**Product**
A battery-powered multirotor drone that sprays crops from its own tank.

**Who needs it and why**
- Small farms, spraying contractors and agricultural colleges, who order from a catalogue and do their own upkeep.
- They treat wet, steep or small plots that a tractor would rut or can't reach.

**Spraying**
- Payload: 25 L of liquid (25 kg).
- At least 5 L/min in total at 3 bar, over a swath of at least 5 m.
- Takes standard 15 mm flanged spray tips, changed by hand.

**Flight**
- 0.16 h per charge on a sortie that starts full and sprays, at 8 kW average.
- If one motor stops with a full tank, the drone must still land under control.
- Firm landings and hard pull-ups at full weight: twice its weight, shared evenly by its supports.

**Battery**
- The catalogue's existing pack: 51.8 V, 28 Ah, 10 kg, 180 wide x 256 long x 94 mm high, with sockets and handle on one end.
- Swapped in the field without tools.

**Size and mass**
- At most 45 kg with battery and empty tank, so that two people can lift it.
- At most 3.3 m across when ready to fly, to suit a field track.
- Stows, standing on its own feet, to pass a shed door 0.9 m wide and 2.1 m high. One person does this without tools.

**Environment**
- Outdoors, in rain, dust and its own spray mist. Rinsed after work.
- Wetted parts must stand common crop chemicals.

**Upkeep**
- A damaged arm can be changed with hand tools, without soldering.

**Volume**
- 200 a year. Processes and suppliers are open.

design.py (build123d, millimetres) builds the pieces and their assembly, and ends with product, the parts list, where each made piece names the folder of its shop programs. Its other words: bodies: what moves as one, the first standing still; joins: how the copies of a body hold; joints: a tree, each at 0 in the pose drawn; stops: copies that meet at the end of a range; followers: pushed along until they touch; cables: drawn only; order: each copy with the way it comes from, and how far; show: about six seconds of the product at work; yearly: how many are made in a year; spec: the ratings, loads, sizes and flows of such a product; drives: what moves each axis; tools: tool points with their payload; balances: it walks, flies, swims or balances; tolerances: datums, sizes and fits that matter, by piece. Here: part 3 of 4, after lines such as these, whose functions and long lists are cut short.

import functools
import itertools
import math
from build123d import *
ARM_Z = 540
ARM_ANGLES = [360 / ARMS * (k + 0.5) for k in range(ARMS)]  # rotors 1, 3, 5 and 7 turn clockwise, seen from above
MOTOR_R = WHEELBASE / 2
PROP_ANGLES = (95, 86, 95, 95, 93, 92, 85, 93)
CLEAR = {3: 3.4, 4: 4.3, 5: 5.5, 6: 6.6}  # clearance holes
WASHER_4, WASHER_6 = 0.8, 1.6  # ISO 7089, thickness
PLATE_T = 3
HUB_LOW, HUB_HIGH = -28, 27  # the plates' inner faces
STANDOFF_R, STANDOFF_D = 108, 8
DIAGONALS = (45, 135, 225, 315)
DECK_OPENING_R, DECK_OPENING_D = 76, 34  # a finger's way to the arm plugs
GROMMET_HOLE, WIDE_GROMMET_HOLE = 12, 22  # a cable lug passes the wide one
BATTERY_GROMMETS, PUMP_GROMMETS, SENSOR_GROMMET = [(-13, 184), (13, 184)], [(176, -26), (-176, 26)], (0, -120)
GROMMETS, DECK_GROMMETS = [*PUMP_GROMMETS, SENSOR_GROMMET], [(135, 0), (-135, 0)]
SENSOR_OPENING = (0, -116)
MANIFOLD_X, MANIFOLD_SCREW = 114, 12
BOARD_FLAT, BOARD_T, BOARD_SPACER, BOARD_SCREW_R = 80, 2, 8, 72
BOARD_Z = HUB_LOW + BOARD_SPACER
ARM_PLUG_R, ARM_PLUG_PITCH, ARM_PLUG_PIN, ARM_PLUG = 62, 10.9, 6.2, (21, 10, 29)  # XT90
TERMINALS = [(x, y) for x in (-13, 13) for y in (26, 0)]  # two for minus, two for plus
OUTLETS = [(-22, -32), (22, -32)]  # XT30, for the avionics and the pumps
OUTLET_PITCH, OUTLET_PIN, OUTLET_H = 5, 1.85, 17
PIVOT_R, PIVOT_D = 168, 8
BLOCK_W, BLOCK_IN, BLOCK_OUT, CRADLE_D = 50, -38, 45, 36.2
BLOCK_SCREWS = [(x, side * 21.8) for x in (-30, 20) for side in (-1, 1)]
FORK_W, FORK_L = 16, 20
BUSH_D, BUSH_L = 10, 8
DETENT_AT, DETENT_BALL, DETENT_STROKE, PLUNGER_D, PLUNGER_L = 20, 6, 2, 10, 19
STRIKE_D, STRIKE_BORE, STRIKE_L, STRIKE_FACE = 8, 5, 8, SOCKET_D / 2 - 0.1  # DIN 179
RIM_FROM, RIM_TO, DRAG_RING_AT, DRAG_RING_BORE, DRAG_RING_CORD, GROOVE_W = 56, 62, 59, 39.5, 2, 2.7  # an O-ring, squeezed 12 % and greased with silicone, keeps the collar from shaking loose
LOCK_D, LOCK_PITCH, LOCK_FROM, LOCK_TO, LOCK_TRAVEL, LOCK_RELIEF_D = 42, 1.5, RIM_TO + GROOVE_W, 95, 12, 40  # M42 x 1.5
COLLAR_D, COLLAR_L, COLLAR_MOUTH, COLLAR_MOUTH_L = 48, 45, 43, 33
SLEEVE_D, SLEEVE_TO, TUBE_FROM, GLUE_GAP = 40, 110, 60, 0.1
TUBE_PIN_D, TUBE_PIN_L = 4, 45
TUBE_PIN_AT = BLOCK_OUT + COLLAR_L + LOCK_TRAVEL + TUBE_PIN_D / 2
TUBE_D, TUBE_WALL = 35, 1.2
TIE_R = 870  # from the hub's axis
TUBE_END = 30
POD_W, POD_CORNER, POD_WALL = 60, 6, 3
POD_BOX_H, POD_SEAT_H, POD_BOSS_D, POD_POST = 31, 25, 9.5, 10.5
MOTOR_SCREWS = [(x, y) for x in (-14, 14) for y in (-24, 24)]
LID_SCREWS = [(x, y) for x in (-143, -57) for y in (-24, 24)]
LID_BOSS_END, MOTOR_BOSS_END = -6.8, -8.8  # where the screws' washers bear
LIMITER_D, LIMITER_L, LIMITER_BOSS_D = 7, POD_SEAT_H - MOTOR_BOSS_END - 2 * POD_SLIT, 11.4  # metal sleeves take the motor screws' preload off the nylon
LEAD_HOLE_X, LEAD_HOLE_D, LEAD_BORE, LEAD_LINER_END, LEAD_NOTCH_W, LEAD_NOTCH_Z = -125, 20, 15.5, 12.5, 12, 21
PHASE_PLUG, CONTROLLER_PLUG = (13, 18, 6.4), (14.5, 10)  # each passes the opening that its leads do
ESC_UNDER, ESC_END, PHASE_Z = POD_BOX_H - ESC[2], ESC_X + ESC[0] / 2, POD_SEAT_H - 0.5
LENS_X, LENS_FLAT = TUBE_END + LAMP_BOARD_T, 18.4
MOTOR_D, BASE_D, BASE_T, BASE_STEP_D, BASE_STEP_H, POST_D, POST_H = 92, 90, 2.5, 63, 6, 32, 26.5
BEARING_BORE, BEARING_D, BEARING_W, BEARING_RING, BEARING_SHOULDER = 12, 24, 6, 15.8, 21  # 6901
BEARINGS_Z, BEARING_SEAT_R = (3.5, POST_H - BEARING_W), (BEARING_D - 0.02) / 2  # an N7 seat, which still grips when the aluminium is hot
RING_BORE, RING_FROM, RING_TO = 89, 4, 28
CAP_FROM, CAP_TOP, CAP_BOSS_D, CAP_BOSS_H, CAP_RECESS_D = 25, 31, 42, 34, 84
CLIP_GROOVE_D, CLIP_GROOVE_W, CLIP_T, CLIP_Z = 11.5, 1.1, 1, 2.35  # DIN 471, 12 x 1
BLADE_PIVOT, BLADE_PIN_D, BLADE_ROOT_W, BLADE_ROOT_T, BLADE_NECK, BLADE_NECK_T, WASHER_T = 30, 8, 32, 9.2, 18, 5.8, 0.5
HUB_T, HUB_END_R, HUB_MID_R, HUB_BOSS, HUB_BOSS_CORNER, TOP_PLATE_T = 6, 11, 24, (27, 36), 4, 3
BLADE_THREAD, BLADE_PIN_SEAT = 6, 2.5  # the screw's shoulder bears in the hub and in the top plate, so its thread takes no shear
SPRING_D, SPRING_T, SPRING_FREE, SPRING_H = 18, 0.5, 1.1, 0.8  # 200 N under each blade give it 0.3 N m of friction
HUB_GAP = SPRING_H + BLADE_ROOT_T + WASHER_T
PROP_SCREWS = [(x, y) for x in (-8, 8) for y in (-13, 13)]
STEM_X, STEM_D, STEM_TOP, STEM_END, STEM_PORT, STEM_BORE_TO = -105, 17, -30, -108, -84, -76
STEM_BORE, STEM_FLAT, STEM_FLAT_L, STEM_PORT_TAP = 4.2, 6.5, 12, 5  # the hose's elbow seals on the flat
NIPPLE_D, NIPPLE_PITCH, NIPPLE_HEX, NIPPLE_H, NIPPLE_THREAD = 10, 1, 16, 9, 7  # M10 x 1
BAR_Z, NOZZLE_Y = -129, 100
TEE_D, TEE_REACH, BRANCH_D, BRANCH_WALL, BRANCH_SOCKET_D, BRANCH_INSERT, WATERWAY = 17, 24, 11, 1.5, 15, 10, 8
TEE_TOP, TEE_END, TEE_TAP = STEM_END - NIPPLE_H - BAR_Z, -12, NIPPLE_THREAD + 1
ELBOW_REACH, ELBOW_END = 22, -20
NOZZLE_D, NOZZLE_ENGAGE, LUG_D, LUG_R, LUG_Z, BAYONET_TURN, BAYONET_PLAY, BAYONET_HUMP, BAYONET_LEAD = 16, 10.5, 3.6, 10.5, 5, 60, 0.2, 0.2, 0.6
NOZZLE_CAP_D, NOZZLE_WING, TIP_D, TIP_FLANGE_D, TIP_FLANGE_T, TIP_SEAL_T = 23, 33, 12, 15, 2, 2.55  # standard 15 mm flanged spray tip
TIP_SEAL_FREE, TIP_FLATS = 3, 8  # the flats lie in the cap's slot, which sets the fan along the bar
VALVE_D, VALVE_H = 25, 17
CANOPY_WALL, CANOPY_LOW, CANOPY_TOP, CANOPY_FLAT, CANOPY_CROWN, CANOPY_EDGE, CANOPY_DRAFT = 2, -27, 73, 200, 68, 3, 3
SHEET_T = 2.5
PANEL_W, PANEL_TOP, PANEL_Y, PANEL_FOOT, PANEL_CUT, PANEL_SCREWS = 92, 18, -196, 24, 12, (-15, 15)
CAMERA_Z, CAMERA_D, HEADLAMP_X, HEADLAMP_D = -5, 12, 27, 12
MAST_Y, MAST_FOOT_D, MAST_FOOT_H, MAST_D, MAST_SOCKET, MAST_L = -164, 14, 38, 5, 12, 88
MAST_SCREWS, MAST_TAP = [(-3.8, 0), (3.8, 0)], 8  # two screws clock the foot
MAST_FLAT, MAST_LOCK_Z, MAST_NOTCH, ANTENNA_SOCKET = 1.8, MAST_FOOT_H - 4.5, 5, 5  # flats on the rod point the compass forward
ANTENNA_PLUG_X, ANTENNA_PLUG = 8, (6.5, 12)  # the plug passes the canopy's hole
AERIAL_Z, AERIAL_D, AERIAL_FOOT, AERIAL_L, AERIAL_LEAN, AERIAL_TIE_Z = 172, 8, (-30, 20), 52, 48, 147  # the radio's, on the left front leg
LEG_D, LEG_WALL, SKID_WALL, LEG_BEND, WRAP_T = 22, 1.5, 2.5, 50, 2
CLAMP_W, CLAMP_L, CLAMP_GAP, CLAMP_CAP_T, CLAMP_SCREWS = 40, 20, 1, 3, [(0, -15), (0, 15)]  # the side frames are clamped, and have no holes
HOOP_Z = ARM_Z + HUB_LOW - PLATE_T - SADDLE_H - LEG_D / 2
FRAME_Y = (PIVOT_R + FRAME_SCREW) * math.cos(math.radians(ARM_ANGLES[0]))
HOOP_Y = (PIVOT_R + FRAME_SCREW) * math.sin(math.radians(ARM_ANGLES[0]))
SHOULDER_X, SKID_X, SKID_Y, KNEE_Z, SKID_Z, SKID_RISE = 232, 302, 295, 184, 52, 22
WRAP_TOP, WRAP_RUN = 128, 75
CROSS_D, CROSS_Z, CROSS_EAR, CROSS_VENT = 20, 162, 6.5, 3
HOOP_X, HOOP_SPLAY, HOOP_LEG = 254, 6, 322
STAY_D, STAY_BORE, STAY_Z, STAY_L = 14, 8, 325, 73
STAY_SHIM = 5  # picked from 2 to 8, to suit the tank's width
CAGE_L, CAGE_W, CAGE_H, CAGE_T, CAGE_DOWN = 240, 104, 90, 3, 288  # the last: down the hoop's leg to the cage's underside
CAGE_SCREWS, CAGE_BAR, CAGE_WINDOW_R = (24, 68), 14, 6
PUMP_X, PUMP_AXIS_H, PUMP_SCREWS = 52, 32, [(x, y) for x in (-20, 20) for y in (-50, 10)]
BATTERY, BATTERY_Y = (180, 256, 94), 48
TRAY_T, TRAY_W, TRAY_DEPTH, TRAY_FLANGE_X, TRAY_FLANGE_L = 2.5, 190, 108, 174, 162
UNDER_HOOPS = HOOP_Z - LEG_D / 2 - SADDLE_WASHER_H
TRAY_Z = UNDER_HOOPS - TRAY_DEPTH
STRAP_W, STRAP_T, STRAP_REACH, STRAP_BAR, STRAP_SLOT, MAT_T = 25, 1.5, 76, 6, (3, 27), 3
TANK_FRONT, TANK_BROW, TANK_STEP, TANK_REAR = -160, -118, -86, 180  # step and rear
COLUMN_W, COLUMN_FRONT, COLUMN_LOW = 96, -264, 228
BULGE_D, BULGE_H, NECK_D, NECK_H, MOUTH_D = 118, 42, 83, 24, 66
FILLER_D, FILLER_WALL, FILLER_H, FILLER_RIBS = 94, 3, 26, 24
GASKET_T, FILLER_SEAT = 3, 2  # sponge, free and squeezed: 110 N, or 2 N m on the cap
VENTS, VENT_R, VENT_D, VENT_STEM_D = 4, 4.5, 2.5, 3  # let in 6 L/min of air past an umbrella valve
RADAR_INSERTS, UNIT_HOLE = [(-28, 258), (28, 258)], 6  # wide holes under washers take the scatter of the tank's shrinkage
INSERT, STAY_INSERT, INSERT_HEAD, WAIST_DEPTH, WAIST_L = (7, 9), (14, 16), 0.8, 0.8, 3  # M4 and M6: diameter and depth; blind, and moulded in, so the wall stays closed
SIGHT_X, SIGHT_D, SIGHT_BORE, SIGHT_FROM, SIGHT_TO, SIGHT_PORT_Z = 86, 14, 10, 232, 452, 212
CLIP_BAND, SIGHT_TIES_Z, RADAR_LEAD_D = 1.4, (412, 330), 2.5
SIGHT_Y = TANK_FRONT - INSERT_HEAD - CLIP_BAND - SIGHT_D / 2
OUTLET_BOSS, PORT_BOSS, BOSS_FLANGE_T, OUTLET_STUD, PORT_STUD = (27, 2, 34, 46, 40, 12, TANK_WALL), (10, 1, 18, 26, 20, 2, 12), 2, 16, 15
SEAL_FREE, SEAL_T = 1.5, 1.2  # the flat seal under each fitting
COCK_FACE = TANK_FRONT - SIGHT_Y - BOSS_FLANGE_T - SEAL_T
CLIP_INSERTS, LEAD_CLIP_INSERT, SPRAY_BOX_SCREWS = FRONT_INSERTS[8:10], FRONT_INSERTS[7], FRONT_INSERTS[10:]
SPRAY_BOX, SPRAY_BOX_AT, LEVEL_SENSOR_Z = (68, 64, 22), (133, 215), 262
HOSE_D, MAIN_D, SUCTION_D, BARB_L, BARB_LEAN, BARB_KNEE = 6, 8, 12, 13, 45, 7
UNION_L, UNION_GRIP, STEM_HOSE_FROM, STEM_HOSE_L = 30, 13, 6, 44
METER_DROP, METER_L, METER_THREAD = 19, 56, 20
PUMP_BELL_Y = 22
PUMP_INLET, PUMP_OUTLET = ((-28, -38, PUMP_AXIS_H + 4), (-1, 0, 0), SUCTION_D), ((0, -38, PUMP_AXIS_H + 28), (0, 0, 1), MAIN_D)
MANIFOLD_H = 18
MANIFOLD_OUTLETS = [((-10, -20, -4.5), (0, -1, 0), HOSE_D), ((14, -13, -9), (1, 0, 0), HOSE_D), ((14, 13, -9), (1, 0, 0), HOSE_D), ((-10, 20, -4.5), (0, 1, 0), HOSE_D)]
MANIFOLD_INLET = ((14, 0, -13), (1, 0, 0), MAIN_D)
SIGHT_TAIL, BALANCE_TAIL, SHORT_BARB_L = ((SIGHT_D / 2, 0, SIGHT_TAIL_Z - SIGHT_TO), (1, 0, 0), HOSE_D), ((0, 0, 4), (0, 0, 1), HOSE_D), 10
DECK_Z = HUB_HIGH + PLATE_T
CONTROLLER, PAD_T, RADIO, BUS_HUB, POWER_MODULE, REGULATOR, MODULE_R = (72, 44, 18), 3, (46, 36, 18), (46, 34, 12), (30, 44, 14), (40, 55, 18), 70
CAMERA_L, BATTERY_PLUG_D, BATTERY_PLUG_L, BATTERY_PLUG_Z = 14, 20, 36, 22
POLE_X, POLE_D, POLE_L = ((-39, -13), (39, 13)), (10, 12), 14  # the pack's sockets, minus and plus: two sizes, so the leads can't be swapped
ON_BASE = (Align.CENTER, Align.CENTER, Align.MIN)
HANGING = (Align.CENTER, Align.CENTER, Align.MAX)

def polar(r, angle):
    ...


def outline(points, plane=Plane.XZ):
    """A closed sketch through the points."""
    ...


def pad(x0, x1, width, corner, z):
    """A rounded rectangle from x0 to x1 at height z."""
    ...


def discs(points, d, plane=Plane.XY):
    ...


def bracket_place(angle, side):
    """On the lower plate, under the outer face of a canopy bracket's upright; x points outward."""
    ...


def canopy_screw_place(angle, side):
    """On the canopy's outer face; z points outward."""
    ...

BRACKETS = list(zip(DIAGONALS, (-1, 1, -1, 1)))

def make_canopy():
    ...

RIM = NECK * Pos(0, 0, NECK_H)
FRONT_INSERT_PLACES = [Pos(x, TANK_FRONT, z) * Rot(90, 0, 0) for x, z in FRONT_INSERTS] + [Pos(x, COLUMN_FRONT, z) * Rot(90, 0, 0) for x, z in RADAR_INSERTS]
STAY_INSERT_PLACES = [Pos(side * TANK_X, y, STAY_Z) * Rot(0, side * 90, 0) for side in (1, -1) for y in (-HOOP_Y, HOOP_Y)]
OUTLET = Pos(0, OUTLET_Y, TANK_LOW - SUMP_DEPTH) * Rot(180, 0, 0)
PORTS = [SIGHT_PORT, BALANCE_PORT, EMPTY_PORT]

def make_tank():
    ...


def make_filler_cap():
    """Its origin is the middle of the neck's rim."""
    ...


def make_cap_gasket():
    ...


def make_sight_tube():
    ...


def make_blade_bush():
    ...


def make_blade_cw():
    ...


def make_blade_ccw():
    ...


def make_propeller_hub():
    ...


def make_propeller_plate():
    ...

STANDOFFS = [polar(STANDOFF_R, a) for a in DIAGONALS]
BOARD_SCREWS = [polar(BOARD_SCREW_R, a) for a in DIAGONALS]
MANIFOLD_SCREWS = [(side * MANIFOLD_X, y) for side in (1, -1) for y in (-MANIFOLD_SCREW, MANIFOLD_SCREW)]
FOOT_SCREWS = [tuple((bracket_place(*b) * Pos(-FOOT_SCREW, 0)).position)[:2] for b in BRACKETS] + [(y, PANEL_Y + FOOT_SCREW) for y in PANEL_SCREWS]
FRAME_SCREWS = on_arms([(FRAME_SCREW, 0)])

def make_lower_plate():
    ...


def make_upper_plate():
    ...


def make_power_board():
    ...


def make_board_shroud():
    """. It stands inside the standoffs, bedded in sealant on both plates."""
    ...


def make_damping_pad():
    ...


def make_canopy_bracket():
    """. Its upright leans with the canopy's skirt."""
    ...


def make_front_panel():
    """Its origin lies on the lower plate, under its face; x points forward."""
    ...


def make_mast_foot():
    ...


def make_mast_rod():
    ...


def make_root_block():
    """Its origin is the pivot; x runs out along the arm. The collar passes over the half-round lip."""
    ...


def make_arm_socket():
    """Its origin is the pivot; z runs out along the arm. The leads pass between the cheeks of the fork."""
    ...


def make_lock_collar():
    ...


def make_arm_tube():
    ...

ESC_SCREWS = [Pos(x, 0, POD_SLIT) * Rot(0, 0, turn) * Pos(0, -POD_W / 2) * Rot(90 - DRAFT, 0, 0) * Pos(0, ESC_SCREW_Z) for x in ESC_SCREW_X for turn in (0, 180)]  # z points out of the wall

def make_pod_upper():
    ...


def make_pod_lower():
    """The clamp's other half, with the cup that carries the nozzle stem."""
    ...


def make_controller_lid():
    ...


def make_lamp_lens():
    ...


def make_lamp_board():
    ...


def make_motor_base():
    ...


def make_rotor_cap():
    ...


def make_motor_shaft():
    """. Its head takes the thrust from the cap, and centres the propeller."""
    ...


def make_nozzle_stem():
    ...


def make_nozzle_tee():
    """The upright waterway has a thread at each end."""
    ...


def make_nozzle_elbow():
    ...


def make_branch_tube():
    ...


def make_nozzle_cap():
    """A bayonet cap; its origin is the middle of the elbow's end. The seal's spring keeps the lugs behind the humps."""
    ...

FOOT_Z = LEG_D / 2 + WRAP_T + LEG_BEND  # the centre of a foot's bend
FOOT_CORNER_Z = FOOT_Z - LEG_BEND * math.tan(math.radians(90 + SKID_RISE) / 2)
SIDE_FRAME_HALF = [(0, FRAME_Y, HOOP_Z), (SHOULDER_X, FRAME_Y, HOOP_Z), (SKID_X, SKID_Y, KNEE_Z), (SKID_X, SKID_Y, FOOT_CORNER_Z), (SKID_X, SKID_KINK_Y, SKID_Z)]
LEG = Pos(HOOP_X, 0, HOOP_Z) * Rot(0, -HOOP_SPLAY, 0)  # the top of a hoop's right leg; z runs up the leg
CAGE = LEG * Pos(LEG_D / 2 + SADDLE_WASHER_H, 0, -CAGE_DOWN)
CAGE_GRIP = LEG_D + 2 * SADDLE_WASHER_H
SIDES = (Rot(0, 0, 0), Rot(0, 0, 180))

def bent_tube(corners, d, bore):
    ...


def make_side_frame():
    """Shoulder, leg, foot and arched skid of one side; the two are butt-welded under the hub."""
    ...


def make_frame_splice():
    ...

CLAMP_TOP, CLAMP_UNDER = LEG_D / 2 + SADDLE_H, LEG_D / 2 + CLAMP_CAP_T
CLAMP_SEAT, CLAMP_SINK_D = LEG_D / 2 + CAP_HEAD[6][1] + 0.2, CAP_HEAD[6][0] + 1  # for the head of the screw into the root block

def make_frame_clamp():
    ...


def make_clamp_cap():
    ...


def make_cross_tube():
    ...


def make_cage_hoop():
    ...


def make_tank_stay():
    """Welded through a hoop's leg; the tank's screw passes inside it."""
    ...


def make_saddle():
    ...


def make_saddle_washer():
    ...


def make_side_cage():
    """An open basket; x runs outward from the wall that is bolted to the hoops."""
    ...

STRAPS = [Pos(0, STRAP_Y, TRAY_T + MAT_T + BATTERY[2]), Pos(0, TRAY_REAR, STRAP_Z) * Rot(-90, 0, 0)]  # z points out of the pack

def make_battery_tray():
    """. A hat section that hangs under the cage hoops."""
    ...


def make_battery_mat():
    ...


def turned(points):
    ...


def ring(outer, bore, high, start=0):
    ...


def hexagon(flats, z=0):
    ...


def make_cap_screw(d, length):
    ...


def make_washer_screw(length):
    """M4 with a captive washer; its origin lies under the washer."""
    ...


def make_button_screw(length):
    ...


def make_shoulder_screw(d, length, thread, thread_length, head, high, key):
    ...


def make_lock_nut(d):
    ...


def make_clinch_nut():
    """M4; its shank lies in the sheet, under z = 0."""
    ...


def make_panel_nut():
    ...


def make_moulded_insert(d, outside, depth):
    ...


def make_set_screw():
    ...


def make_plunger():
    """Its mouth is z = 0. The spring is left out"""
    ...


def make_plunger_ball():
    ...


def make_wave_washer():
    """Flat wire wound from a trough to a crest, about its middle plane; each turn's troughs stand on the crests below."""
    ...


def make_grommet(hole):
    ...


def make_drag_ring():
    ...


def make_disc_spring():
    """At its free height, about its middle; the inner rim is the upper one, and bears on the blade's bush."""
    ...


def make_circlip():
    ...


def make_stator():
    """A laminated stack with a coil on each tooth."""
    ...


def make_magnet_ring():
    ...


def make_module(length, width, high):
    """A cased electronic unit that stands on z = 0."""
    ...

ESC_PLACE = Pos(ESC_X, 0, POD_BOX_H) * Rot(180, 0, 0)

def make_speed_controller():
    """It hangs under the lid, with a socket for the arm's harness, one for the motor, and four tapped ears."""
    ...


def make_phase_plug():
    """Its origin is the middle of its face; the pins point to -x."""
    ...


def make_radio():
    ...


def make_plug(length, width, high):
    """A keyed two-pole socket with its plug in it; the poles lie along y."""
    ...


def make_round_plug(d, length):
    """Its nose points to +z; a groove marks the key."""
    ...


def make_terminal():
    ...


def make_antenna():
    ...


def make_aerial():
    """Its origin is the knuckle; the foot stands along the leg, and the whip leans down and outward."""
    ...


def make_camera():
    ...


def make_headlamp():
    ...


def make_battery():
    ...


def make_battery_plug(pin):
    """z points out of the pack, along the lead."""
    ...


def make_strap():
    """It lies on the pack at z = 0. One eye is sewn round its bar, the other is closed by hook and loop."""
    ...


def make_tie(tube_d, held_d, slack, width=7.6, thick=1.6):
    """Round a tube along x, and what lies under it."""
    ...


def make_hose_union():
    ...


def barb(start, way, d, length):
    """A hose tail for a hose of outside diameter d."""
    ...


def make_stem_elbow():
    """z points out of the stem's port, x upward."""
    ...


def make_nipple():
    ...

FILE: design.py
def make_drip_valve():
    """Liquid comes down its standpipe, lifts the diaphragm and rises round the pipe to the branches. Drawn open, without its diaphragm and seal"""
    r, top = VALVE_D / 2, TEE_TOP - TEE_END - NIPPLE_THREAD
    with BuildPart() as valve:
        revolve(outline([(0, -5), (8, -5), (8, -2), (1.5, -2), (1.5, top + 4), (3, top + 4), (3, top), (2.5, top), (2.5, NIPPLE_THREAD), (NIPPLE_D / 2, NIPPLE_THREAD),
                         (NIPPLE_D / 2, 0), (r - 3, 0), (r, -3), (r, 5 - VALVE_H), (r - 5, -VALVE_H), (0, -VALVE_H)]), Axis.Z)
        with Locations((0, 0, NIPPLE_THREAD)):
            with PolarLocations(3.5, 4):
                Hole(0.9, NIPPLE_THREAD + 3)
        with Locations((0, 0, 1 - VALVE_H / 2)):
            with PolarLocations(r, 8):
                Box(3, 2.5, 9)
    return valve.part


def make_spray_tip():
    with BuildPart() as tip:
        revolve(outline([(3, 0), (TIP_FLANGE_D / 2, 0), (TIP_FLANGE_D / 2, -TIP_FLANGE_T), (TIP_D / 2, -TIP_FLANGE_T), (TIP_D / 2, -6), (4, -8), (0.5, -8), (0.5, -6), (3, -4)]), Axis.Z)
        with Locations((0, 0, -8)):
            Box(1.2, TIP_D, 2, mode=Mode.SUBTRACT)
        with Locations(*[(side * (TIP_FLATS + TIP_D) / 2, 0, -TIP_FLANGE_T) for side in (-1, 1)]):
            Box(TIP_D, TIP_D, TIP_D, align=HANGING, mode=Mode.SUBTRACT)
    return tip.part


def make_foot_wrap():
    top, corner, kink = (SKID_X, SKID_Y, WRAP_TOP), Vector(SIDE_FRAME_HALF[3]), Vector(SIDE_FRAME_HALF[4])
    end = corner + (kink - corner).normalized() * (FOOT_Z - FOOT_CORNER_Z + WRAP_RUN)
    with BuildPart() as wrap:
        add(bent_tube([(0, y - SKID_Y, z) for _, y, z in (top, corner, end)], LEG_D + 2 * WRAP_T, LEG_D))
    return wrap.part


def make_tube_plug():
    stem, fin = LEG_D / 2 - LEG_WALL - 1.5, LEG_D / 2 - LEG_WALL + 0.2
    fins = [p for z in (3, 6, 9) for p in ((stem, z), (fin, z), (fin, z + 0.6), (stem, z + 1))]
    return turned([(0, -3), (LEG_D / 2 - 1, -3), (LEG_D / 2, -2), (LEG_D / 2, 0), (stem, 0), *fins, (stem - 1.2, 10), (stem - 1.2, -1.5), (0, -1.5)])


def make_pump_body():
    """Its origin lies on its foot; the shaft runs along y, and the diaphragm head is at -y."""
    with BuildPart() as pump:
        with Locations((0, -20, 0)):
            Box(54, 74, 6, align=ON_BASE)
        with BuildSketch(Plane.XZ.offset(18)):
            with Locations((0, PUMP_AXIS_H)):
                RectangleRounded(56, 56, 12)
        extrude(amount=44)
        extrude(discs([(0, PUMP_AXIS_H)], 48, Plane.XZ.offset(18)), amount=-18 - PUMP_BELL_Y + 0.5)
        extrude(discs([(0, PUMP_AXIS_H)], 40, Plane.XZ), amount=-PUMP_BELL_Y - 20)  # the stator, inside the bell
        for start, way, d in (PUMP_INLET, PUMP_OUTLET):
            add(barb(start, way, d, BARB_L))
        extrude(discs(PUMP_SCREWS, 4), amount=10, mode=Mode.SUBTRACT)
        extrude(discs([(0, PUMP_AXIS_H)], 8, Plane.XZ), amount=-PUMP_BELL_Y - 20, mode=Mode.SUBTRACT)
    return pump.part


def make_pump_rotor():
    with BuildPart() as rotor:
        revolve(outline([(0, 26), (21, 26), (24, 23), (24, 0), (20.5, 0), (20.5, 22), (6, 22), (6, 20.05), (3.98, 20.05), (3.98, -10), (0, -10)]), Axis.Z)
        with Locations((0, 0, 26)):
            with PolarLocations(13, 5):
                Hole(4, 4)
    return rotor.part


def make_manifold():
    """It hangs from z = 0; x points outboard."""
    with BuildPart() as manifold:
        extrude(pad(-16, 14, 40, 3, 0), amount=-MANIFOLD_H)
        for start, way, d in (*MANIFOLD_OUTLETS, MANIFOLD_INLET):
            add(barb(start, way, d, BARB_L))
        extrude(discs([(0, -MANIFOLD_SCREW), (0, MANIFOLD_SCREW)], 4), amount=-9, mode=Mode.SUBTRACT)
    return manifold.part


def make_weld_boss(d, pitch, hole, flange, hub, high, deep):
    """z points out of the tank."""
    with BuildPart() as boss:
        Cylinder(hole / 2, deep, align=HANGING)
        Cylinder(flange / 2, BOSS_FLANGE_T, align=ON_BASE)
        Cylinder(hub / 2, high, align=ON_BASE)
        Hole(d / 2)
    return boss.part


def make_empty_switch():
    """z points out of the tank; its prism stands in the sump."""
    with BuildPart() as switch:
        extrude(hexagon(17), amount=5)
        revolve(outline([(0, 16), (6, 16), (6, 0), (PORT_BOSS[0] / 2, 0), (PORT_BOSS[0] / 2, -PORT_STUD), (3.5, -PORT_STUD), (0, -PORT_STUD - 3.5)]), Axis.Z)
    return switch.part


def make_balance_tail():
    with BuildPart() as fitting:
        Cylinder(PORT_BOSS[0] / 2, PORT_STUD, align=HANGING)
        extrude(hexagon(17), amount=BALANCE_TAIL[0][2])
        add(barb(*BALANCE_TAIL, SHORT_BARB_L))
        Hole(1.3)
    return fitting.part


def make_outlet_filter():
    """z points down out of the tank; the side port faces the flow meter, and the cock in the bowl drains the tank. Drawn shut."""
    stud = OUTLET_BOSS[0] / 2
    with BuildPart() as bowl:
        revolve(outline([(8, -OUTLET_STUD), (stud, -OUTLET_STUD), (stud, 0), (19, 0), (19, 5), (16, 6), (16, 32), (19, 33), (19, 44), (15, 48), (0, 48),
                         (0, 45), (13, 45), (13, 8), (8, 8)]), Axis.Z)
        extrude(discs([(0, METER_DROP)], METER_THREAD + 6, Plane.XZ.offset(-9)), amount=-13)
        extrude(discs([(0, METER_DROP)], METER_THREAD, Plane.XZ), amount=-22, mode=Mode.SUBTRACT)
        extrude(discs([(0, 39)], 10, Plane.XZ.offset(16)), amount=18)
        with Locations((0, -27, 32)):
            Box(18, 4, 6)
    return bowl.part


def make_flow_meter():
    """z runs with the flow, to a tail on each side."""
    with BuildPart() as meter:
        revolve(outline([(0, -10), (METER_THREAD / 2, -10), (METER_THREAD / 2, 0), (13, 0), (13, 8), (14, 10), (14, 40), (9, 44), (9, METER_L + 8), (0, METER_L + 8)]), Axis.Z)
        for side in (-1, 1):
            add(barb((0, 0, METER_L), (side, 0, 0), SUCTION_D, 9 + BARB_L))
        extrude(discs([(0, 0)], 10, Plane.XY.offset(-10)), amount=METER_L + 14, mode=Mode.SUBTRACT)
        extrude(discs([(0, METER_L)], 6, Plane.YZ), amount=30, both=True, mode=Mode.SUBTRACT)
    return meter.part


def make_vent_valve():
    """An umbrella under the cap's ceiling, z = 0: it lets air in, and a duckbill in its stem lets pressure out."""
    stem, rim = VENT_STEM_D / 2, VENT_R + VENT_D + 1
    return turned([(0, -2), (stem + 1, -2), (rim, -0.5), (rim, 0), (rim - 1, 0), (stem + 1, -1), (stem, -1), (stem, FILLER_WALL), (stem + 0.6, FILLER_WALL), (stem - 0.5, FILLER_WALL + 1.5), (0, FILLER_WALL + 1.5)])


def make_strainer():
    r = MOUTH_D / 2 - 0.5
    with BuildPart() as basket:
        revolve(outline([(r - 1, 1), (r + 3, 1), (r + 3, 0), (r, 0), (r - 7, -55), (0, -55), (0, -54), (r - 8, -54)]), Axis.Z)
        with Locations((0, 0, -30)):
            with PolarLocations(r, 8):  # mesh spans these windows
                Box(20, 14, 40, mode=Mode.SUBTRACT)
    return basket.part


def make_radar():
    with BuildPart() as radar:
        extrude(pad(-38, 38, 36, 4, 0), amount=3)
        extrude(pad(-23, 23, 46, 5, 0), amount=34, taper=2)
        with Locations(*[(x, 0) for x, _ in RADAR_INSERTS]):
            Hole(UNIT_HOLE / 2)
    return radar.part


def make_spray_controller():
    with BuildPart() as box:
        add(make_module(*SPRAY_BOX))
        with Locations(*[(x - SPRAY_BOX_AT[0], z - SPRAY_BOX_AT[1]) for x, z in SPRAY_BOX_SCREWS]):
            Hole(UNIT_HOLE / 2)
    return box.part


def make_drain_cock():
    """The foot of the sight tube; its hollow bolt points along +y into the tank. Drawn as one with the bolt"""
    top, off, stub = SIGHT_FROM - SIGHT_PORT_Z, COCK_FACE, (SIGHT_BORE - GLUE_GAP) / 2
    with BuildPart() as cock:
        revolve(outline([(0, top + 10), (stub, top + 10), (stub, top), (7.5, top), (7.5, -24), (6, -26), (6, -44), (8, -46), (8, -62), (4, -66), (4, -76), (0, -76)]), Axis.Z)
        extrude(discs([(0, 0)], 17, Plane.XZ), amount=off, both=True)
        add(Rot(90, 0, 0) * extrude(hexagon(14), amount=off + 6, mode=Mode.PRIVATE))
        extrude(discs([(0, 0)], PORT_BOSS[3] + 2, Plane.XZ.offset(-off)), amount=-off, mode=Mode.SUBTRACT)
        extrude(discs([(0, 0)], PORT_BOSS[0], Plane.XZ), amount=-off - PORT_STUD)
        extrude(discs([(0, 0)], 6, Plane.XZ), amount=-30, mode=Mode.SUBTRACT)
        extrude(discs([(0, 0)], 7, Plane.XY.offset(-40)), amount=80, mode=Mode.SUBTRACT)
    return cock.part


def make_sight_vent():
    stub, tail_z = (SIGHT_BORE - GLUE_GAP) / 2, SIGHT_TAIL[0][2]
    with BuildPart() as elbow:
        revolve(outline([(0, 11), (SIGHT_D / 2, 11), (SIGHT_D / 2 + 1, 10), (SIGHT_D / 2 + 1, 0), (stub, 0), (stub, -8), (2.5, -8), (2.5, tail_z + 2), (0, tail_z + 2)]), Axis.Z)
        add(barb(*SIGHT_TAIL, SHORT_BARB_L))
        extrude(discs([(0, tail_z)], 2.6, Plane.YZ), amount=SIGHT_D + SHORT_BARB_L, mode=Mode.SUBTRACT)
    return elbow.part


def make_level_sensor():
    return ring(SIGHT_D + 4, SIGHT_D, 16)


def make_p_clip(d):
    """Its screw stands on the origin, and what it holds runs along y."""
    at = (SIGHT_X - CLIP_INSERTS[0][0], d / 2 + CLIP_BAND)
    with BuildPart() as clip:
        with BuildSketch(Plane.XZ):
            with Locations(at):
                Circle(d / 2 + CLIP_BAND)
            with Locations((at[0], 0)):
                Rectangle(6 - at[0], 2 * CLIP_BAND, align=(Align.MIN, Align.MIN))
            with Locations(at):
                Circle(d / 2, mode=Mode.SUBTRACT)
        extrude(amount=6, both=True)
        Hole(CLEAR[4] / 2)
    return clip.part


# ================================================================ Places

HUB = Pos(0, 0, ARM_Z)
LOWER = HUB * Pos(0, 0, HUB_LOW - PLATE_T)  # the underside of the lower plate
DECK = HUB * Pos(0, 0, DECK_Z)
BOARD_TOP = HUB * Pos(0, 0, BOARD_Z + BOARD_T)
DOWN, OUTWARD, ACROSS = Rot(180, 0, 0), Rot(0, 90, 0), Rot(90, 0, 0)  # turn z to -z, to +x and to -y
RAYS = [HUB * Rot(0, 0, a) for a in ARM_ANGLES]
ROOTS = [ray * Pos(PIVOT_R, 0, 0) for ray in RAYS]
PODS = [ray * Pos(MOTOR_R, 0, 0) for ray in RAYS]
MOTORS = [pod * Pos(0, 0, POD_SEAT_H) for pod in PODS]
PROPS = [motor * Pos(0, 0, CAP_BOSS_H) * Rot(0, 0, a) for motor, a in zip(MOTORS, PROP_ANGLES)]
BLADES = [[prop * Rot(0, 0, turn) * Pos(BLADE_PIVOT, 0, HUB_T + SPRING_H + BLADE_ROOT_T / 2) for turn in (0, 180)] for prop in PROPS]
BARS = [pod * Pos(STEM_X, 0, BAR_Z) for pod in PODS]
ELBOWS = [bar * side * Pos(0, -NOZZLE_Y, 0) for bar in BARS for side in SIDES]
STEM_ELBOW = Pos(STEM_X - STEM_FLAT, 0, STEM_PORT) * Rot(0, -90, 0)
STEM_HOSE = STEM_ELBOW * Pos(0, 0, BARB_KNEE) * Rot(0, BARB_LEAN, 0) * Pos(0, 0, STEM_HOSE_FROM)
UNION = STEM_HOSE * Pos(0, 0, STEM_HOSE_L - UNION_GRIP + UNION_L / 2)
PANEL = HUB * Pos(0, PANEL_Y, HUB_LOW) * Rot(0, 0, -90)
CAMERA = PANEL * Pos(-SHEET_T, 0, CAMERA_Z - HUB_LOW) * OUTWARD
HEADLAMPS = [PANEL * Pos(0, y, CAMERA_Z - HUB_LOW) * OUTWARD for y in (-HEADLAMP_X, HEADLAMP_X)]
PANEL_NUTS = [CAMERA * Pos(0, 0, SHEET_T), *(place * Pos(0, 0, -SHEET_T) * DOWN for place in HEADLAMPS)]
CLINCH_NUTS = [*(HUB * Pos(*p, HUB_LOW + SHEET_T) for p in FOOT_SCREWS), *(HUB * canopy_screw_place(*b) * Pos(0, 0, -CANOPY_WALL - SHEET_T) * DOWN for b in BRACKETS)]
MAST = DECK * Pos(0, MAST_Y, MAST_FOOT_H - MAST_SOCKET)
CAGES = [side * CAGE for side in SIDES]
PUMPS = [cage * Pos(PUMP_X, 0, CAGE_T) for cage in CAGES]

PUMP_ROTOR = Pos(0, PUMP_BELL_Y, PUMP_AXIS_H) * Rot(-90, 0, 0)
MANIFOLDS = [LOWER * side * Pos(MANIFOLD_X, 0, 0) for side in SIDES]
CAGE_BOLTS = [cage * Pos(0, y, z) * OUTWARD for cage in CAGES for y in (-HOOP_Y, HOOP_Y) for z in CAGE_SCREWS]
STAYS = [place * Pos(0, 0, INSERT_HEAD + STAY_SHIM) for place in STAY_INSERT_PLACES]
SKID_SCREWS, HOOP_SCREWS = [[p for p in FRAME_SCREWS if (abs(p[1]) > abs(p[0])) == skids] for skids in (True, False)]
SADDLE_WASHERS = [*(Pos(*p, UNDER_HOOPS) * DOWN for p in HOOP_SCREWS), *CAGE_BOLTS, *(place * Pos(0, 0, -CAGE_GRIP) * DOWN for place in CAGE_BOLTS)]
PACK = Pos(0, BATTERY_Y, TRAY_Z + TRAY_T + MAT_T)
PACK_PLUG = PACK * Pos(0, BATTERY[1] / 2, BATTERY_PLUG_Z) * Rot(-90, 0, 0)
CLAMPS = [Pos(*p, HOOP_Z) for p in SKID_SCREWS]
PLUNGERS = [root * side * Pos(0, -CRADLE_D / 2, DETENT_AT) * ACROSS for root in ROOTS for side in SIDES]
AERIAL = Pos(-SKID_X - (LEG_D + AERIAL_D) / 2, -SKID_Y, AERIAL_Z)
ANTENNA_SOCKET_PLACE = MAST * Pos(ANTENNA_PLUG_X, 0, MAST_L - ANTENNA_SOCKET)
FILTER = OUTLET * Pos(0, 0, OUTLET_BOSS[5] + SEAL_T)
PORT_FACES = [port * Pos(0, 0, BOSS_FLANGE_T + SEAL_T) for port in PORTS]
UNDER_FITTING = Pos(0, 0, -(SEAL_T + SEAL_FREE) / 2)
METER = FILTER * Pos(0, 22, METER_DROP) * Rot(-90, 0, 0)
SIGHT = Pos(SIGHT_X, SIGHT_Y, 0)


def on_tank(x, z, face=TANK_FRONT):
    """On the head of an insert in the tank's front."""
    return Pos(x, face - INSERT_HEAD, z) * ACROSS


RADAR, SPRAY_CONTROLLER = on_tank(0, RADAR_INSERTS[0][1], COLUMN_FRONT), on_tank(*SPRAY_BOX_AT)
LEAD_CLIP = on_tank(*LEAD_CLIP_INSERT)

if __name__ == "__main__":
    m4x8, m4x10, m4x25 = (make_cap_screw(4, length) for length in (8, 10, 25))
    m3x6, m3x10, m5x12, m5x25, m6x14, m6x40, m6x45, m6x90 = (make_cap_screw(*size) for size in ((3, 6), (3, 10), (5, 12), (5, 25), (6, 14), (6, 40), (6, 45), (6, 90)))
    radar_screw, box_screw, motor_screw, lid_screw = (make_washer_screw(length) for length in (10, 30, 40, 45))
    clinch_nut, panel_nut = make_clinch_nut(), make_panel_nut()
    m6_nut, m6_washer, button_screw = make_lock_nut(6), ring(12, 6.4, WASHER_6), make_button_screw(8)
    block, socket, collar, tube, bush = make_root_block(), make_arm_socket(), make_lock_collar(), make_arm_tube(), ring(BUSH_D, PIVOT_D + 0.03, BUSH_L)
    pivot, tube_pin = make_shoulder_screw(PIVOT_D, BLOCK_W, 6, 11, 13, 5.5, 4), ring(TUBE_PIN_D, 2.4, TUBE_PIN_L, -TUBE_PIN_L / 2)
    pod_upper, pod_lower, lid, esc, lens, lamp_board = make_pod_upper(), make_pod_lower(), make_controller_lid(), make_speed_controller(), make_lamp_lens(), make_lamp_board()
    base, stator, magnets, rotor_cap, shaft, circlip = make_motor_base(), make_stator(), make_magnet_ring(), make_rotor_cap(), make_motor_shaft(), make_circlip()
    inner_ring, outer_ring = ring(BEARING_RING, BEARING_BORE, BEARING_W), ring(BEARING_D, BEARING_RING + 0.1, BEARING_W)
    prop_hub, prop_plate, blade_cw, blade_ccw = make_propeller_hub(), make_propeller_plate(), make_blade_cw(), make_blade_ccw()
    blade_screw, blade_washer = make_shoulder_screw(BLADE_PIN_D, BLADE_PIN_SEAT + HUB_GAP + TOP_PLATE_T, BLADE_THREAD, 6, 12, 3, 4), ring(20, BLADE_PIN_D + 0.2, WASHER_T)
    stem, stem_elbow, nipple, tee, valve, branch = make_nozzle_stem(), make_stem_elbow(), make_nipple(), make_nozzle_tee(), make_drip_valve(), make_branch_tube()
    elbow, nozzle_cap, tip, tip_seal, union, tie = make_nozzle_elbow(), make_nozzle_cap(), make_spray_tip(), ring(TIP_FLANGE_D, 9, TIP_SEAL_FREE), make_hose_union(), make_tie(TUBE_D, HOSE_D, 0.2)
    bracket, standoff, spacer, grommet = make_canopy_bracket(), ring(STANDOFF_D, 4, HUB_HIGH - HUB_LOW), ring(6, 3, BOARD_SPACER), make_grommet(GROMMET_HOLE)
    arm_plug, outlet_plug, terminal, headlamp = make_plug(*ARM_PLUG), make_plug(10, 5.2, OUTLET_H), make_terminal(), make_headlamp()
    side_frame, cross_tube, hoop, stay, saddle, cage = make_side_frame(), make_cross_tube(), make_cage_hoop(), make_tank_stay(), make_saddle(), make_side_cage()
    drag_ring, saddle_washer, blade_spring = make_drag_ring(), make_saddle_washer(), make_disc_spring()
    blade_bush, deck_grommet = make_blade_bush(), make_grommet(DECK_OPENING_D)
    wrap, tube_plug, strap, pump, pump_rotor, manifold = make_foot_wrap(), make_tube_plug(), make_strap(), make_pump_body(), make_pump_rotor(), make_manifold()
    insert, stay_insert, stay_shim = make_moulded_insert(4, *INSERT), make_moulded_insert(6, *STAY_INSERT), ring(STAY_D, 6.4, STAY_SHIM, -STAY_SHIM)
    port_boss, port_seal, wide_grommet = make_weld_boss(*PORT_BOSS), ring(16, PORT_BOSS[0] + 0.2, SEAL_FREE), make_grommet(WIDE_GROMMET_HOLE)
    plunger, plunger_ball, strike = make_plunger(), make_plunger_ball(), ring(STRIKE_D, STRIKE_BORE, STRIKE_L, -STRIKE_L)
    limiter, wave_washer, phase_plug, controller_plug = ring(LIMITER_D, CLEAR[4], LIMITER_L, -LIMITER_L), make_wave_washer(), make_phase_plug(), make_round_plug(*CONTROLLER_PLUG)
    splice, clamp, clamp_cap = make_frame_splice(), make_frame_clamp(), make_clamp_cap()
    minus_plug, plus_plug = (make_battery_plug(d) for d in POLE_D)
    sight_clip, sight_tie, stem_hose = make_p_clip(SIGHT_D), make_tie(SIGHT_D, RADAR_LEAD_D, 0.2, 3.6, 1), ring(HOSE_D, 4, STEM_HOSE_L)

    assembly = Compound(children=[
        LOWER * make_lower_plate(),  # Lower plate-1
        HUB * Pos(0, 0, HUB_HIGH) * make_upper_plate(),  # Upper plate-1
        *[HUB * Pos(*p, HUB_LOW) * standoff for p in STANDOFFS],  # Standoff
        *[face * Pos(*p) * flip * m4x10 for face, flip in ((LOWER, DOWN), (DECK, Pos())) for p in STANDOFFS],  # Standoff screw with thread lock
        *[HUB * Pos(*p, HUB_LOW) * spacer for p in BOARD_SCREWS],  # Board spacer
        HUB * Pos(0, 0, BOARD_Z) * make_power_board(),  # Power board-1
        *[face * Pos(*p) * flip * m3x6 for face, flip in ((LOWER, DOWN), (BOARD_TOP, Pos())) for p in BOARD_SCREWS],  # Board screw with thread lock
        *[BOARD_TOP * Rot(0, 0, a) * Pos(ARM_PLUG_R, 0) * arm_plug for a in ARM_ANGLES],  # Arm plug
        *[BOARD_TOP * Pos(*p) * outlet_plug for p in OUTLETS],  # Outlet plug
        *[BOARD_TOP * Pos(*p) * terminal for p in TERMINALS],  # Battery terminal
        *[HUB * Pos(*p, z) * grommet for points, z in ((GROMMETS, HUB_LOW), (DECK_GROMMETS, DECK_Z)) for p in points],  # Grommet
        *[DECK * Pos(*polar(DECK_OPENING_R, a)) * deck_grommet for a in DIAGONALS],  # Deck grommet
        DECK * Pos(*SENSOR_OPENING) * wide_grommet,  # Sensor grommet-1
        *[HUB * Pos(*p, HUB_LOW) * wide_grommet for p in BATTERY_GROMMETS],  # Battery grommet
        HUB * Pos(0, 0, HUB_LOW) * make_board_shroud(),  # Board shroud-1
        DECK * make_damping_pad(),  # Damping pad-1
        DECK * Pos(0, 0, PAD_T) * make_module(*CONTROLLER),  # Flight controller-1
        DECK * Pos(0, MODULE_R) * make_radio(),  # Radio-1
        DECK * Pos(0, -MODULE_R) * make_module(*BUS_HUB),  # Bus hub-1
        DECK * Pos(-MODULE_R, 0) * make_module(*POWER_MODULE),  # Power module-1
        DECK * Pos(MODULE_R, 0) * make_module(*REGULATOR),  # Pump regulator-1
        *[HUB * bracket_place(*b) * bracket for b in BRACKETS],  # Canopy bracket
        PANEL * make_front_panel(),  # Front panel-1
        *[place * clinch_nut for place in CLINCH_NUTS],  # Clinch nut
        *[LOWER * Pos(*p) * DOWN * m4x8 for p in FOOT_SCREWS],  # Bracket screw with thread lock
        CAMERA * make_camera(),  # Camera-1
        *[place * headlamp for place in HEADLAMPS],  # Headlamp
        *[place * panel_nut for place in PANEL_NUTS],  # Panel nut
        HUB * make_canopy(),  # Canopy-1
        *[HUB * canopy_screw_place(*b) * button_screw for b in BRACKETS],  # Canopy screw with locking patch
        *[HUB * Pos(x, MAST_Y, HUB_HIGH) * DOWN * m3x10 for x, _ in MAST_SCREWS],  # Mast screw with locking patch
        DECK * Pos(0, MAST_Y - MAST_FLAT - 5, MAST_LOCK_Z) * ACROSS * make_set_screw(),  # Mast set screw with locking patch-1
        DECK * Pos(0, MAST_Y) * make_mast_foot(),  # Mast foot-1
        MAST * make_mast_rod(),  # Mast rod-1
        MAST * Pos(0, 0, MAST_L) * make_antenna(),  # Satellite antenna-1
        ANTENNA_SOCKET_PLACE * make_round_plug(*ANTENNA_PLUG),  # Antenna plug-1
        AERIAL * make_aerial(),  # Radio aerial-1
        Pos(-SKID_X, -SKID_Y, AERIAL_TIE_Z) * OUTWARD * make_tie(LEG_D, AERIAL_D, 0),  # Aerial tie-1

        *[root * block for root in ROOTS],  # Root block
        *[root * Pos(*p, HUB_LOW - PLATE_T) * DOWN * m4x10 for root in ROOTS for p in BLOCK_SCREWS],  # Lower block screw with thread lock
        *[root * Pos(*p, DECK_Z) * m4x10 for root in ROOTS for p in BLOCK_SCREWS],  # Upper block screw with thread lock
        *[root * Pos(0, BLOCK_W / 2) * ACROSS * pivot for root in ROOTS],  # Pivot screw
        *[root * Pos(0, BLOCK_W / 2) * ACROSS * DOWN * m6_nut for root in ROOTS],  # Pivot nut
        *[root * OUTWARD * socket for root in ROOTS],  # Arm socket
        *[root * side * ACROSS * Pos(0, 0, FORK_W / 2 + 0.5) * bush for root in ROOTS for side in SIDES],  # Pivot bush
        *[root * Pos(DETENT_AT, 0) * side * ACROSS * Pos(0, 0, STRIKE_FACE) * strike for root in ROOTS for side in SIDES],  # Detent bush
        *[place * plunger for place in PLUNGERS],  # Ball plunger with thread lock
        *[place * Pos(0, 0, DETENT_BALL / 2 - DETENT_STROKE) * plunger_ball for place in PLUNGERS],  # Plunger ball
        *[root * Pos(DRAG_RING_AT, 0) * OUTWARD * drag_ring for root in ROOTS],  # Collar O-ring
        *[root * Pos(BLOCK_OUT, 0) * OUTWARD * collar for root in ROOTS],  # Lock collar
        *[root * Pos(TUBE_FROM, 0) * tube for root in ROOTS],  # Arm tube
        *[root * Pos(TUBE_PIN_AT, 0) * ACROSS * tube_pin for root in ROOTS],  # Tube pin
        *[ray * Pos(TIE_R, 0) * tie for ray in RAYS],  # Hose tie

        *[pod * pod_upper for pod in PODS],  # Pod upper
        *[pod * pod_lower for pod in PODS],  # Pod lower
        *[pod * Pos(0, 0, POD_BOX_H) * lid for pod in PODS],  # Controller lid
        *[pod * ESC_PLACE * esc for pod in PODS],  # Speed controller
        *[pod * place * button_screw for pod in PODS for place in ESC_SCREWS],  # Controller screw with thread lock
        *[pod * Pos(*p, LID_BOSS_END) * DOWN * lid_screw for pod in PODS for p in LID_SCREWS],  # Lid screw with thread lock
        *[pod * Pos(*p, MOTOR_BOSS_END) * DOWN * motor_screw for pod in PODS for p in MOTOR_SCREWS],  # Motor screw with thread lock
        *[motor * Pos(*p) * limiter for motor in MOTORS for p in MOTOR_SCREWS],  # Compression sleeve
        *[pod * Pos(ESC_END, 0, PHASE_Z) * phase_plug for pod in PODS],  # Phase plug
        *[pod * Pos(LEAD_HOLE_X, 0, ESC_UNDER) * controller_plug for pod in PODS],  # Controller plug
        *[pod * Pos(TUBE_END, 0) * OUTWARD * lamp_board for pod in PODS],  # Lamp board
        *[pod * Pos(LENS_X, 0) * OUTWARD * lens for pod in PODS],  # Lamp lens

        *[motor * base for motor in MOTORS],  # Motor base
        *[motor * Pos(0, 0, BASE_STEP_H) * stator for motor in MOTORS],  # Motor stator
        *[motor * Pos(0, 0, z) * outer_ring for motor in MOTORS for z in BEARINGS_Z],  # Bearing outer ring
        *[motor * Pos(0, 0, z) * inner_ring for motor in MOTORS for z in BEARINGS_Z],  # Bearing inner ring
        *[motor * shaft for motor in MOTORS],  # Motor shaft
        *[motor * Pos(0, 0, CLIP_Z + CLIP_GROOVE_W - CLIP_T) * circlip for motor in MOTORS],  # Shaft circlip
        *[motor * Pos(0, 0, (POST_H + RING_TO) / 2) * wave_washer for motor in MOTORS],  # Wave washer
        *[prop * Pos(0, 0, -CAP_BOSS_H) * rotor_cap for prop in PROPS],  # Rotor cap
        *[prop * Pos(0, 0, -CAP_BOSS_H) * magnets for prop in PROPS],  # Magnet ring

        *[prop * prop_hub for prop in PROPS],  # Propeller hub
        *[prop * Pos(0, 0, HUB_T + HUB_GAP) * prop_plate for prop in PROPS],  # Propeller plate
        *[prop * Pos(*p, HUB_T + HUB_GAP + TOP_PLATE_T) * m4x25 for prop in PROPS for p in PROP_SCREWS],  # Propeller screw with thread lock
        *[place * blade_cw for pair in BLADES[0::2] for place in pair],  # Blade CW
        *[place * blade_ccw for pair in BLADES[1::2] for place in pair],  # Blade CCW
        *[place * blade_bush for pair in BLADES for place in pair],  # Blade bush
        *[place * Pos(0, 0, -(BLADE_ROOT_T + SPRING_H) / 2) * blade_spring for pair in BLADES for place in pair],  # Blade spring washer
        *[place * Pos(0, 0, BLADE_ROOT_T / 2) * blade_washer for pair in BLADES for place in pair],  # Blade washer
        *[place * Pos(0, 0, -BLADE_ROOT_T / 2 - SPRING_H - BLADE_PIN_SEAT) * blade_screw for pair in BLADES for place in pair],  # Blade screw with thread lock

        *[pod * Pos(STEM_X, 0, STEM_TOP) * stem for pod in PODS],  # Nozzle stem
        *[pod * Pos(STEM_X, 0, STEM_TOP + POD_WALL) * m5x12 for pod in PODS],  # Stem screw with thread lock
        *[pod * STEM_ELBOW * stem_elbow for pod in PODS],  # Stem elbow
        *[pod * STEM_HOSE * stem_hose for pod in PODS],  # Stem hose
        *[pod * UNION * union for pod in PODS],  # Hose union
        *[bar * Pos(0, 0, TEE_TOP) * nipple for bar in BARS],  # Nipple
        *[bar * tee for bar in BARS],  # Nozzle tee
        *[bar * Pos(0, 0, TEE_END) * valve for bar in BARS],  # Anti-drip valve
        *[bar * side * ACROSS * Pos(0, 0, TEE_REACH - BRANCH_INSERT) * branch for bar in BARS for side in SIDES],  # Branch tube
        *[place * elbow for place in ELBOWS],  # Nozzle elbow
        *[place * Pos(0, 0, ELBOW_END - (TIP_SEAL_T + TIP_SEAL_FREE) / 2) * tip_seal for place in ELBOWS],  # Tip seal
        *[place * Pos(0, 0, ELBOW_END - TIP_SEAL_T) * tip for place in ELBOWS],  # Spray tip
        *[place * Pos(0, 0, ELBOW_END) * Rot(0, 0, BAYONET_TURN / 2) * nozzle_cap for place in ELBOWS],  # Nozzle cap

        *[side * side_frame for side in SIDES],  # Side frame
        *[Pos(0, y, HOOP_Z) * OUTWARD * splice for y in (-FRAME_Y, FRAME_Y)],  # Frame splice
        *[place * clamp for place in CLAMPS],  # Frame clamp
        *[place * Pos(0, 0, CLAMP_SEAT) * DOWN * m6x14 for place in CLAMPS],  # Clamp seat screw with thread lock
        *[place * DOWN * clamp_cap for place in CLAMPS],  # Clamp cap
        *[place * Pos(*p, -CLAMP_UNDER) * DOWN * m5x25 for place in CLAMPS for p in CLAMP_SCREWS],  # Clamp screw with thread lock
        *[side * Pos(0, -SKID_Y, CROSS_Z) * cross_tube for side in SIDES],  # Cross tube
        *[Pos(x, 0) * side * Pos(0, SKID_Y) * wrap for x in (SKID_X, -SKID_X) for side in SIDES],  # Foot wrap
        *[Pos(0, y) * hoop for y in (-HOOP_Y, HOOP_Y)],  # Cage hoop
        *[place * stay for place in STAYS],  # Tank stay
        *[Pos(0, y) * side * LEG * Pos(0, 0, -HOOP_LEG) * tube_plug for y in (-HOOP_Y, HOOP_Y) for side in SIDES],  # Tube plug
        *[LOWER * Pos(*p) * saddle for p in HOOP_SCREWS],  # Saddle
        *[place * saddle_washer for place in SADDLE_WASHERS],  # Saddle washer
        *[Pos(*p, UNDER_HOOPS - TRAY_T) * DOWN * m6x45 for p in HOOP_SCREWS],  # Frame screw with thread lock
        *[place * cage for place in CAGES],  # Side cage
        *[place * Pos(0, 0, CAGE_T) * m6_washer for place in CAGE_BOLTS],  # Cage washer
        *[place * Pos(0, 0, CAGE_T + WASHER_6) * m6x40 for place in CAGE_BOLTS],  # Cage screw
        *[place * Pos(0, 0, -CAGE_GRIP) * DOWN * m6_nut for place in CAGE_BOLTS],  # Cage nut
        Pos(0, 0, TRAY_Z) * make_battery_tray(),  # Battery tray-1
        PACK * Pos(0, 0, -MAT_T) * make_battery_mat(),  # Battery mat-1
        PACK * make_battery(),  # Battery-1
        *[PACK_PLUG * Pos(x, 0) * minus_plug for x in POLE_X[0]],  # Battery plug minus
        *[PACK_PLUG * Pos(x, 0) * plus_plug for x in POLE_X[1]],  # Battery plug plus
        *[Pos(0, 0, TRAY_Z) * place * strap for place in STRAPS],  # Battery strap

        Pos() * make_tank(),  # Tank-1
        *[place * insert for place in FRONT_INSERT_PLACES],  # Tank insert
        *[place * stay_insert for place in STAY_INSERT_PLACES],  # Stay insert
        *[place * stay_shim for place in STAYS],  # Stay shim
        *[place * Pos(0, 0, STAY_L) * m6_washer for place in STAYS],  # Stay washer
        *[place * Pos(0, 0, STAY_L + WASHER_6) * m6x90 for place in STAYS],  # Tank screw with thread lock
        RIM * make_strainer(),  # Strainer-1
        RIM * Pos(0, 0, (FILLER_SEAT - GASKET_T) / 2) * make_cap_gasket(),  # Cap gasket-1
        RIM * make_filler_cap(),  # Filler cap-1
        RIM * Pos(0, 0, FILLER_SEAT) * make_vent_valve(),  # Vent valve-1
        *[port * port_boss for port in PORTS],  # Port boss
        *[place * UNDER_FITTING * port_seal for place in PORT_FACES],  # Port seal
        PORT_FACES[1] * make_balance_tail(),  # Balance tail-1
        PORT_FACES[2] * make_empty_switch(),  # Empty switch-1
        SIGHT * Pos(0, 0, SIGHT_PORT_Z) * make_drain_cock(),  # Drain cock-1
        SIGHT * Pos(0, 0, SIGHT_FROM) * make_sight_tube(),  # Sight tube-1
        SIGHT * Pos(0, 0, SIGHT_TO) * make_sight_vent(),  # Sight vent-1
        SIGHT * Pos(0, 0, LEVEL_SENSOR_Z) * make_level_sensor(),  # Level sensor-1
        *[on_tank(*p) * sight_clip for p in CLIP_INSERTS],  # Sight clip
        *[SIGHT * Pos(0, 0, z) * OUTWARD * sight_tie for z in SIGHT_TIES_Z],  # Sight tie
        LEAD_CLIP * make_p_clip(5),  # Lead clip-1
        *[on_tank(*p) * Pos(0, 0, 2 * CLIP_BAND) * m4x10 for p in [*CLIP_INSERTS, LEAD_CLIP_INSERT]],  # Clip screw with locking patch
        RADAR * make_radar(),  # Radar-1
        *[RADAR * Pos(x, 0, 3) * radar_screw for x, _ in RADAR_INSERTS],  # Radar screw with locking patch
        SPRAY_CONTROLLER * make_spray_controller(),  # Spray controller-1
        *[on_tank(*p) * Pos(0, 0, SPRAY_BOX[2]) * box_screw for p in SPRAY_BOX_SCREWS],  # Spray controller screw with locking patch
        OUTLET * make_weld_boss(*OUTLET_BOSS),  # Outlet boss-1
        FILTER * UNDER_FITTING * ring(36, OUTLET_BOSS[0] + 0.2, SEAL_FREE),  # Outlet seal-1
        FILTER * make_outlet_filter(),  # Outlet filter-1
        METER * make_flow_meter(),  # Flow meter-1
        *[place * pump for place in PUMPS],  # Pump body
        *[place * PUMP_ROTOR * pump_rotor for place in PUMPS],  # Pump rotor
        *[place * Pos(*p, -CAGE_T) * DOWN * m4x8 for place in PUMPS for p in PUMP_SCREWS],  # Pump screw with locking patch
        *[place * manifold for place in MANIFOLDS],  # Manifold
        *[HUB * Pos(*p, HUB_LOW) * m4x10 for p in MANIFOLD_SCREWS],  # Manifold screw with locking patch
    ])


# ================================================================ Product

def made(folder, material, finish, *threads):
    return {"folder": folder, "material": material, "finish": finish, **({"threads": list(threads)} if threads else {})}


def bought(name, material, finish, grams, *threads, **words):
    return {"bought": name, "material": material, "finish": finish, "grams": grams, **({"threads": list(threads)} if threads else {}), **words}


def standard(name):
    return {"bought": name, "material": "stainless steel A2", "finish": "stainless steel"}


def thread(male, d, pitch, start, end, x=0, y=0):
    return {"male": male, "d": d, "pitch": pitch, "from": [x, y, start], "to": [x, y, end]}


def point(place, *local):
    return [round(v, 3) for v in (place * Pos(*local)).position] if local else [round(v, 3) for v in place.position]


def way(place, *local):
    return [round(v, 5) for v in ((place * Pos(*local)).position - place.position).normalized()]


def copies(name, count, group=0):
    """The names of one group of copies, such as those on one arm."""
    return [f"{name}-{group * count + i + 1}" for i in range(count)]


def one(name, k):
    return f"{name}-{k + 1}"


def blades(k):
    return copies("Blade CCW" if k % 2 else "Blade CW", 2, k // 2)


AL, AL_SHEET, AL_PROFILE, NYLON, BLACK, BLACK_PLASTIC = "aluminium 6061-T6", "aluminium 5052-H32", "aluminium 6063-T6", "PA6-GF30", "black anodised", "black plastic"
BALL_PLUNGER = "ball plunger M10 x 19, slot, stainless, reinforced spring, 60 to 110 N"
PIECES = {
    "Lower plate": made("lower_plate", AL, BLACK),
    "Upper plate": made("upper_plate", AL, BLACK),
    "Power board": made("power_board", "FR4", "green"),  # lacquered once its sockets and terminals are on, with their contacts masked
    "Board shroud": made("board_shroud", "ASA", BLACK_PLASTIC),
    "Damping pad": made("damping_pad", "foam", "black foam"),
    "Canopy bracket": made("canopy_bracket", AL_SHEET, BLACK),
    "Front panel": made("front_panel", AL_SHEET, BLACK),
    "Canopy": made("canopy", "ASA", "#f2dc14 plastic"),
    "Mast foot": made("mast_foot", AL, "aluminium"),
    "Mast rod": made("mast_rod", "aluminium 7075-T6", BLACK),
    "Root block": made("root_block", AL, "#c9c08a anodised"),
    "Arm socket": made("arm_socket", AL, BLACK, thread(True, LOCK_D, LOCK_PITCH, LOCK_FROM, LOCK_TO)),

    "Lock collar": made("lock_collar", AL, BLACK, thread(False, LOCK_D, LOCK_PITCH, COLLAR_MOUTH_L, COLLAR_L)),
    "Arm tube": made("arm_tube", "aluminium 7075-T6", BLACK),
    "Pod upper": made("pod_upper", NYLON, BLACK_PLASTIC),
    "Pod lower": made("pod_lower", NYLON, BLACK_PLASTIC),
    "Controller lid": made("controller_lid", AL_PROFILE, BLACK),
    "Lamp board": made("lamp_board", "FR4", "white"),
    "Lamp lens": made("lamp_lens", "PC", "clear"),
    "Motor base": made("motor_base", AL, BLACK),
    "Motor shaft": made("motor_shaft", "stainless steel 303", "stainless steel"),
    "Rotor cap": made("rotor_cap", AL, BLACK),
    "Propeller hub": made("propeller_hub", AL, BLACK),
    "Propeller plate": made("propeller_plate", AL, BLACK),
    "Blade CW": made("blade_cw", NYLON, "#1c1c1e plastic"),
    "Blade CCW": made("blade_ccw", NYLON, "#1c1c1e plastic"),
    "Blade bush": made("blade_bush", "brass C360", "brass"),
    "Nozzle stem": made("nozzle_stem", AL, BLACK),
    "Nozzle tee": made("nozzle_tee", NYLON, BLACK_PLASTIC, *[thread(False, NIPPLE_D, NIPPLE_PITCH, z, z - math.copysign(TEE_TAP, z)) for z in (TEE_TOP, TEE_END)]),
    "Branch tube": made("branch_tube", AL, BLACK),
    "Nozzle elbow": made("nozzle_elbow", NYLON, BLACK_PLASTIC),
    "Nozzle cap": made("nozzle_cap", "acetal (POM)", "#1560d0 plastic"),
    "Side frame": made("side_frame", AL, "black paint"),
    "Frame splice": made("frame_splice", AL, "aluminium"),
    "Frame clamp": made("frame_clamp", AL, BLACK),
    "Clamp cap": made("clamp_cap", AL, BLACK),
    "Cross tube": made("cross_tube", AL, "black paint"),
    "Cage hoop": made("cage_hoop", AL, "black paint"),
    "Tank stay": made("tank_stay", AL, "black paint"),
    "Saddle": made("saddle", AL_PROFILE, BLACK),
    "Saddle washer": made("saddle_washer", AL_PROFILE, BLACK),
    "Side cage": made("side_cage", AL_SHEET, "black paint"),
    "Battery tray": made("battery_tray", AL_SHEET, "black paint"),
    "Battery mat": made("battery_mat", "foam", "black foam"),
    "Tank": made("tank", "HDPE", "#e6e6ea plastic"),  # tank, filler cap and nozzle caps are UV-stabilised grades
    "Cap gasket": made("cap_gasket", "foam", "black foam"),  # closed-cell FKM sponge
    "Filler cap": made("filler_cap", "HDPE", "#b4f060 plastic"),
    "Sight tube": made("sight_tube", "PVC", "clear"),

    # Liquid thread lock cracks ASA and PC: the screws beside them have a dry locking patch.
    **{name: standard("ISO4762 M4x10") for name in ("Standoff screw with thread lock", "Lower block screw with thread lock", "Upper block screw with thread lock")},
